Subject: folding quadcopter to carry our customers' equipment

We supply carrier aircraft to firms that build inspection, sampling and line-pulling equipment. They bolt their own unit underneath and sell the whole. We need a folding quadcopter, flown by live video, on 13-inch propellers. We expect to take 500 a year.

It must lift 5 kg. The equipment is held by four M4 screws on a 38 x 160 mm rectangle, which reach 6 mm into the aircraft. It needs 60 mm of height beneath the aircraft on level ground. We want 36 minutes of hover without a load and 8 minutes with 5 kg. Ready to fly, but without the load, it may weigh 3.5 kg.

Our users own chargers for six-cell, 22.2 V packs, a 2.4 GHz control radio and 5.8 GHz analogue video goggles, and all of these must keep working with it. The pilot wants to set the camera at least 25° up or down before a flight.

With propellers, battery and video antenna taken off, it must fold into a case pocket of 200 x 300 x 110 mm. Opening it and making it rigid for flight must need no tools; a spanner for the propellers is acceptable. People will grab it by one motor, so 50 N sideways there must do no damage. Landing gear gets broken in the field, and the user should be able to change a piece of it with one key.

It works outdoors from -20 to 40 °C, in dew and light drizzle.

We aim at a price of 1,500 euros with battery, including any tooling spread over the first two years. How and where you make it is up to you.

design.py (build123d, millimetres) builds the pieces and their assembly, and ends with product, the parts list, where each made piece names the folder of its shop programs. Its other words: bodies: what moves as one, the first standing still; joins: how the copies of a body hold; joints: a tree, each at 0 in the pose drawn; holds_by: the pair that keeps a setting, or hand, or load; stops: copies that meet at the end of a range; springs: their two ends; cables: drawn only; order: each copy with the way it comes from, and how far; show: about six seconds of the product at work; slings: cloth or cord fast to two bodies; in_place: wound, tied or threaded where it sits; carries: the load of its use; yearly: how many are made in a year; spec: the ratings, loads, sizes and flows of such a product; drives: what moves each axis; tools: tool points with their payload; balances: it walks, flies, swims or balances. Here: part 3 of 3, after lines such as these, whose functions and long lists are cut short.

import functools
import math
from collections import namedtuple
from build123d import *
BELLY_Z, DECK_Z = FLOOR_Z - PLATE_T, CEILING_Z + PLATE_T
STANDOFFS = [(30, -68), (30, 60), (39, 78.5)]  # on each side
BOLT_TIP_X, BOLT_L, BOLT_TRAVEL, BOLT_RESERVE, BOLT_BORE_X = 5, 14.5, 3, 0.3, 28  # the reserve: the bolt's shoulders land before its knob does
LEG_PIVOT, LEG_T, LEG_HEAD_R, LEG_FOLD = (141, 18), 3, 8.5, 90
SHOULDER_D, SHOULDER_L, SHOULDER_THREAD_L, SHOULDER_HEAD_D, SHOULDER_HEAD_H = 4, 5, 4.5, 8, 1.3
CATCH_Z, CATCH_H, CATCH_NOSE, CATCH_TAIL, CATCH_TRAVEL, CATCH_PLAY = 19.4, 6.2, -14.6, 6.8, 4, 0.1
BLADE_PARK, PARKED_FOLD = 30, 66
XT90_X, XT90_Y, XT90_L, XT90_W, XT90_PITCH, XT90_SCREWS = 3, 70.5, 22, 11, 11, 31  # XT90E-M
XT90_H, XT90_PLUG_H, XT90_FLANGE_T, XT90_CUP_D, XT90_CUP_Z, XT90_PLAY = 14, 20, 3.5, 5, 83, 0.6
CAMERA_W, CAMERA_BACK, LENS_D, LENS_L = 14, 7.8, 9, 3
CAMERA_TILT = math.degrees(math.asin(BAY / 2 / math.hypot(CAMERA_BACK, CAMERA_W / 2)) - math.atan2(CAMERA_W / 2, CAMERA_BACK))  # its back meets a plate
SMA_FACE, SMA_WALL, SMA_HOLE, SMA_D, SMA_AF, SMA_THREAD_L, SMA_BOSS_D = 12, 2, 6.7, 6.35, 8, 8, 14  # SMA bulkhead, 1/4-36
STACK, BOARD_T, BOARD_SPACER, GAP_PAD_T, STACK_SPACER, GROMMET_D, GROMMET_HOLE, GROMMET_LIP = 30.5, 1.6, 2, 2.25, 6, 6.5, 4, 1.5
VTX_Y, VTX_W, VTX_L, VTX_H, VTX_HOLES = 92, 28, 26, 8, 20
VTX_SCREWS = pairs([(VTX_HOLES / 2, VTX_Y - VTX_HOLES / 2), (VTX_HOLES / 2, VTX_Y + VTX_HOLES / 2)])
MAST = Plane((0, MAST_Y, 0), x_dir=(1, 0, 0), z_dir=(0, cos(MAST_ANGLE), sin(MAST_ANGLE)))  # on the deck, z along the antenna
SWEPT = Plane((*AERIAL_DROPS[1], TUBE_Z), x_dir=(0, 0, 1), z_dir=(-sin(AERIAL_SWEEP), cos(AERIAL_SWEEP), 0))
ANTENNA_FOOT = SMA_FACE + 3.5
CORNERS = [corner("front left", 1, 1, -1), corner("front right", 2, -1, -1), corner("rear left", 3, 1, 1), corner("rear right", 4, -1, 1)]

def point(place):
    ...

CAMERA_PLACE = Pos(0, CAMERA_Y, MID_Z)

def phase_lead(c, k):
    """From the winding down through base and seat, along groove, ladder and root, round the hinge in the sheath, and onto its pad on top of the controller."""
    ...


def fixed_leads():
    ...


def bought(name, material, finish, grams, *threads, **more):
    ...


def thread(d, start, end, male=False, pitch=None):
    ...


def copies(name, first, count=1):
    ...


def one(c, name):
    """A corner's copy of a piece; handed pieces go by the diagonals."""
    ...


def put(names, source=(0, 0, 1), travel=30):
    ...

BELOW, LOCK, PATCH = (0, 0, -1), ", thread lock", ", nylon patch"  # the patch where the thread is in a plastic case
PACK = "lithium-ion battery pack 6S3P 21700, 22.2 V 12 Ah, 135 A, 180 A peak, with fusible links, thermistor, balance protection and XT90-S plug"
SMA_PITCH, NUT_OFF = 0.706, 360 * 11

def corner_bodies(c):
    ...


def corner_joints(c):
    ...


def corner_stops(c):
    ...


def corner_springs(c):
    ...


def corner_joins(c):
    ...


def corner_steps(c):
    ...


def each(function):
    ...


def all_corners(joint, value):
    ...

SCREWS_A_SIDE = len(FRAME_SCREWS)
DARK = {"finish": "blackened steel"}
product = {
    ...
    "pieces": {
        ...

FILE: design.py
        "Stack spacer": bought("aluminium round spacer M3 x 6, threaded, outside 6", "aluminium", "plain aluminium", 0.35, thread(3, (0, 0, 0), (0, 0, STACK_SPACER))),
        "Board spacer": bought("aluminium round spacer M3 x 2, plain, outside 6", "aluminium", "plain aluminium", 0.1),
        "Grommet": bought("silicone damping grommet M3 for a 4 mm hole, 1.6 mm board", "silicone", "blue rubber", 0.1, flexible=True),  # soft, not springy: its lip is folded through the board
        "Thrust washer": bought("self-adhesive nylon washer 4.2 x 7 x 1", "PA6", "black plastic", 0.03),
        "Leg washer": bought("acetal washer 4.2 x 7.5 x 0.5", "acetal (POM)", "black plastic", 0.02),
        "Wave washer": {"bought": "DIN137 M4", **DARK},
        **dict.fromkeys(["Leg screw" + LOCK, "Catch screw" + LOCK], bought("low-head shoulder screw 4 x 5, M3, stainless", "stainless steel", "blackened steel", 1.2, thread(3, (0, 0, 0), (0, 0, -SHOULDER_THREAD_L), True))),
        "Leg stop pin": bought("slotted spring pin ISO 8752 3 x 5, heavy duty, stainless", "stainless steel", "blackened steel", 0.17),
        "Frame screw" + LOCK: {"bought": "ISO7380 M3x6", **DARK},
        "Pivot screw" + LOCK: {"bought": "ISO7380 M2.5x6", "finish": "stainless steel"},
        "Pivot washer": {"bought": "ISO7089 M2.5", **DARK},
        "Seat screw" + LOCK: {"bought": "ISO10642 M3x10", **DARK},
        "Motor screw" + LOCK: {"bought": "ISO7380 M4x8", **DARK},
        "Shaft screw" + LOCK: {"bought": "ISO7380 M3x6", **DARK},
        "Shaft washer": {"bought": "ISO7089 M3"},
        "Propeller washer": {"bought": "ISO7089 M6", "finish": "stainless steel"},
        "Propeller nut": {"bought": "ISO7040 M6", "finish": "stainless steel"},
        "Camera friction washer": bought("nitrile rubber washer 2.2 x 5 x 1", "rubber NBR", "black rubber", 0.02),
        "Camera screw" + PATCH: {"bought": "ISO7045 M2x8", "finish": "stainless steel"},
        "Stack screw" + LOCK: {"bought": "ISO7380 M3x20", **DARK},
        "Stack nut": {"bought": "ISO10511 M3"},
        "Transmitter screw" + LOCK: {"bought": "ISO7380 M3x6", **DARK},
        "Socket screw" + PATCH: {"bought": "ISO7380 M3x20", **DARK},
        "Mount screw": {"bought": "TAPPING 2.9x9.5", **DARK},
        "Camera": bought("FPV camera 14 x 14, 165 degree lens, 1200 TVL, 5 V 0.6 W", "ABS", "black plastic", 5, *[thread(2, (side * CAMERA_W / 2, 0, 0), (side * (CAMERA_W / 2 - 5), 0, 0)) for side in (1, -1)]),
        "Video transmitter": bought("video transmitter 5.8 GHz, 2.5 W output, 9 V 9 W, in a finned case, 20 x 20 M3", "aluminium", "red anodised", 18,
                                    *[thread(3, (x, y - VTX_Y, 0), (x, y - VTX_Y, VTX_H)) for x, y in VTX_SCREWS]),
        "Receiver": bought("radio receiver 2.4 GHz with two aerial sockets, 5 V 0.3 W, sleeved, on foam tape", "ABS", "dark grey plastic", 2.5),
        "Receiver aerial": bought("sleeve dipole aerial 2.4 GHz, 55 long, on coax with a U.FL plug", "PVC", "black plastic", 1),
        "Aerial bush": bought("silicone grommet, push-in, for a 3.2 mm hole and a 1.2 mm cable", "silicone", "black rubber", 0.04),
        "Antenna socket": bought("SMA bulkhead socket, 1/4-36, on coax", "brass", "gold", 3.5, thread(SMA_D, (0, 0, 0), (0, 0, SMA_WALL + SMA_THREAD_L), True, SMA_PITCH)),
        "Antenna nut": bought("SMA panel nut 1/4-36", "brass", "gold", 0.4, thread(SMA_D, (0, 0, 0), (0, 0, 1.8), False, SMA_PITCH)),
        "Video antenna": bought("stalk antenna 5.8 GHz, circularly polarised, 135 long, SMA plug", "PC", "black plastic", 11, thread(SMA_D, (0, 0, 0), (0, 0, SMA_FACE + SMA_THREAD_L - ANTENNA_FOOT), False, SMA_PITCH)),
        "Supply socket": bought("XT90E-M panel connector, 90 A, 180 A peak", "PA6", "yellow plastic", 14, *[thread(3, (x, 0, 0), (x, 0, -XT90_FLANGE_T)) for x in (XT90_SCREWS / 2, -XT90_SCREWS / 2)]),
        "Battery cover": bought(PACK, "PVC", "#1c1c1e plastic", 52),
        "Battery cells": bought(PACK, "steel", "light blue plastic", 1310),
        "Battery plug": bought(PACK, "PVC", "black plastic", 38),
        "Strap": bought("hook-and-loop battery strap 20 x 350 with buckle, rubber-faced", "fabric", "#1c1c1e fabric", 16),
    },
    "bodies": {"frame": ["Bottom plate-1"], **{name: members for c in CORNERS for name, members in corner_bodies(c).items()}, "camera": ["Camera bezel-1", "Camera-1", *copies("Camera screw" + PATCH, 1, 2), *copies("Camera friction washer", 1, 2)]},
    # the receiver lies on foam tape, the thermal pad holds by its own tack, the payload nuts are clinched, and the straps close by buckle and hook-and-loop
    "joins": [*each(corner_joins), ["Grip pad-1", "Top plate-1", "glue"], ["Receiver-1", "Bottom plate-1", "glue"], ["Thermal pad-1", "Bottom plate-1", "glue"],
              *[[b, "Top plate-1", "press"] for b in copies("Aerial bush", 1, 2)], *[[n, "Bottom plate-1", "press"] for n in copies("Payload nut", 1, 4)],
              *[[a, "Antenna mount-1", "glue"] for a in copies("Receiver aerial", 1, 2)], *[[s, "Battery cover-1", "tie"] for s in copies("Strap", 1, 2)], *[[s, "Top plate-1", "tie"] for s in copies("Strap", 1, 2)]],
    "joints": [*each(corner_joints),
               {"name": "camera tilt", "type": "hinge", "on": "frame", "moves": "camera", "at": point(CAMERA_PLACE), "axis": [-1, 0, 0], "range": [-round(CAMERA_TILT, 1), round(CAMERA_TILT, 1)], "holds_by": ["Camera friction washer-1", "Camera cheek-1"]}],
    "stops": [*each(corner_stops), *[{"joint": "camera tilt", "at": side * round(CAMERA_TILT, 1), "between": ["Camera-1", plate]} for side, plate in ((1, "Bottom plate-1"), (-1, "Top plate-1"))]],
    "springs": each(corner_springs),
    "slings": [[one(c, "Sheath"), "frame", c.name + " arm"] for c in CORNERS],
    # 600 rpm/V on 22.2 V, unloaded; 0.016 N m/A at 47 A and at the controller's 80 A
    "drives": [{"joint": c.name + " propeller", "by": [one(c, "Motor stator"), one(c, "Rotor flux ring")], "rated": 0.75, "peak": 1.27, "speed": 600 * 22.2 * 6} for c in CORNERS],
    "carries": [{"on": copies("Payload nut", 1, 4), "newtons": 49}],  # the load of 5 kg
    "tools": [{"on": "Bottom plate-1", "at": [0, 0, BELLY_Z], "payload_kg": 5}],
    # Rails
    #   the bridges step the voltage down, so the pack gives 61 A in hover with 5 kg, and 128 A with all four motors at their rated 47 A
    #   two 6 W shunts (5 mV/A, to 640 A) are wired to each bridge's processor, which cuts its own duty back at the 180 A of pack and plug, and to the flight controller
    #   10 V 0.1 A and 3.3 V 0.1 A: on the speed controller, for its gate drivers and processors
    #   9 V 1 A, 5 V 0.6 A and 3.3 V 0.25 A: on the flight controller, fed with the battery's voltage through a 2 A fuse and the 8-way harness
    #   the 5 V rail is fed by its converter (5.3 V) or by USB, each through a diode, so USB never reaches the battery's rail
    # Loads and sensors
    #   each motor, 47 A and 80 A at the peak: its own bridge on the speed controller, three 16 AWG leads; it has no encoder or brake
    #   speed controller: four DShot lines, current and telemetry in the harness; gyro, barometer and log memory are on the flight controller
    #   camera: 5 V and video, 3-way lead; video transmitter: 9 V, video with a return of its own, and control, 5-way lead, coax to the antenna socket
    #   receiver: 5 V and a serial link, 4-way lead, two coax leads to its aerials
    #   the flight controller's four sockets have 8, 5, 4 and 3 ways, so their leads can't be swapped
    #   stop: the radio's disarm switch and the failsafe cut the bridges; the XT90 plug is the isolator
    "cables": [*[phase_lead(c, k) for c in CORNERS for k in range(3)], *fixed_leads()],

    "order": [
        *each(corner_steps),
        {"group": "camera", "steps": [{"put": ["Camera bezel-1"]}, put("Camera-1", (0, 1, 0)), put("Camera cheek-1", (1, 0, 0)), put("Camera cheek-2", (-1, 0, 0)),
                                      *[put(f"{name}-{n}", (side, 0, 0)) for n, side in ((1, 1), (2, -1)) for name in ("Camera friction washer", "Camera screw" + PATCH)]]},
        {"group": "mast", "steps": [{"put": ["Antenna mount-1"]}, put("Antenna socket-1", -MAST.z_dir), put("Antenna nut-1", MAST.z_dir), put("Receiver aerial-1"), put("Receiver aerial-2", SWEPT.z_dir)]},
        {"group": "deck", "steps": [{"put": ["Top plate-1"]}, put("Grip pad-1"), put(copies("Aerial bush", 1, 2), BELOW), put("@mast"), put(copies("Mount screw", 1, 2), BELOW), {"put": copies("Strap", 1, 2), "in_place": "threaded"}]},
        {"put": ["Bottom plate-1"]}, put(copies("Payload nut", 1, 4)),
        put(copies("Standoff", 1, 2 * len(STANDOFFS))), put(copies("Lead clamp", 1, 4)),
        *[put(f"@{c.name} module") for c in CORNERS],
        put(copies("Frame screw" + LOCK, 1, SCREWS_A_SIDE), BELOW), put(copies("Pivot washer", 1, 4), BELOW), put(copies("Pivot screw" + LOCK, 1, 4), BELOW),
        {"put": [one(c, "Sheath") for c in CORNERS], "in_place": "threaded"}, {"put": copies("Cable tie", 1, 4), "in_place": "tied"},
        put("Thermal pad-1"), put(copies("Board spacer", 1, 4)), put("Speed controller-1"), put(copies("Stack spacer", 1, 4)), put(copies("Stack screw" + LOCK, 1, 4), BELOW),
        put(copies("Socket post", 1, 2)), put("Supply socket-1"), put(copies("Socket screw" + PATCH, 1, 2), BELOW),  # the supply and motor leads are soldered now, from above
        {"group": "pilot", "steps": [{"put": ["Flight controller-1"]}, put(copies("Grommet", 1, 4))]},
        put("@pilot"), put(copies("Stack nut", 1, 4)),
        put(["Video transmitter-1", "Receiver-1"]), put(copies("Transmitter screw" + LOCK, 1, 4), BELOW),
        put([*copies("Side panel", 1, 2), "Tail panel-1"]), put("@camera"), put("@deck"),
        put(copies("Frame screw" + LOCK, SCREWS_A_SIDE + 1, SCREWS_A_SIDE)), put(copies("Pivot washer", 5, 4)), put(copies("Pivot screw" + LOCK, 5, 4)),
        put("Video antenna-1", MAST.z_dir),
        put(["Battery cover-1", "Battery cells-1", "Battery plug-1"]),  # between the open straps, which are then buckled over it
        put([one(c, "Propeller") for c in CORNERS]), put(copies("Propeller washer", 1, 4)), put(copies("Propeller nut", 1, 4)),
    ],
    "show": [{"move": {**all_corners(" lock", BOLT_TRAVEL), **all_corners(" leg catch", CATCH_TRAVEL)}, "seconds": 0.2},
             {"move": {c.name + " fold": PARKED_FOLD for c in CORNERS[:2]}, "seconds": 0.7},
             {"move": {c.name + " fold": 0 for c in CORNERS[:2]}, "seconds": 0.6},
             {"move": {**{c.name + " fold": PARKED_FOLD for c in CORNERS[2:]}, **all_corners(" leg fold", LEG_FOLD)}, "seconds": 0.8},
             {"move": {**{c.name + " fold": 0 for c in CORNERS[2:]}, **all_corners(" leg fold", 0)}, "seconds": 0.7},
             {"move": {**all_corners(" lock", 0), **all_corners(" leg catch", 0), "camera tilt": 25}, "seconds": 0.5},
             {"move": all_corners(" propeller", 1800), "seconds": 3, "steady": True}],
    "spec": {"loads": [{"on": "Motor seat-1", "newtons": 70, "way": [0, 0, 1]}], "grams": 3147, "volts": 22.2, "watts": 415, "run_hours": 0.6, "use": "outdoor", "celsius": [-20, 40]},
}
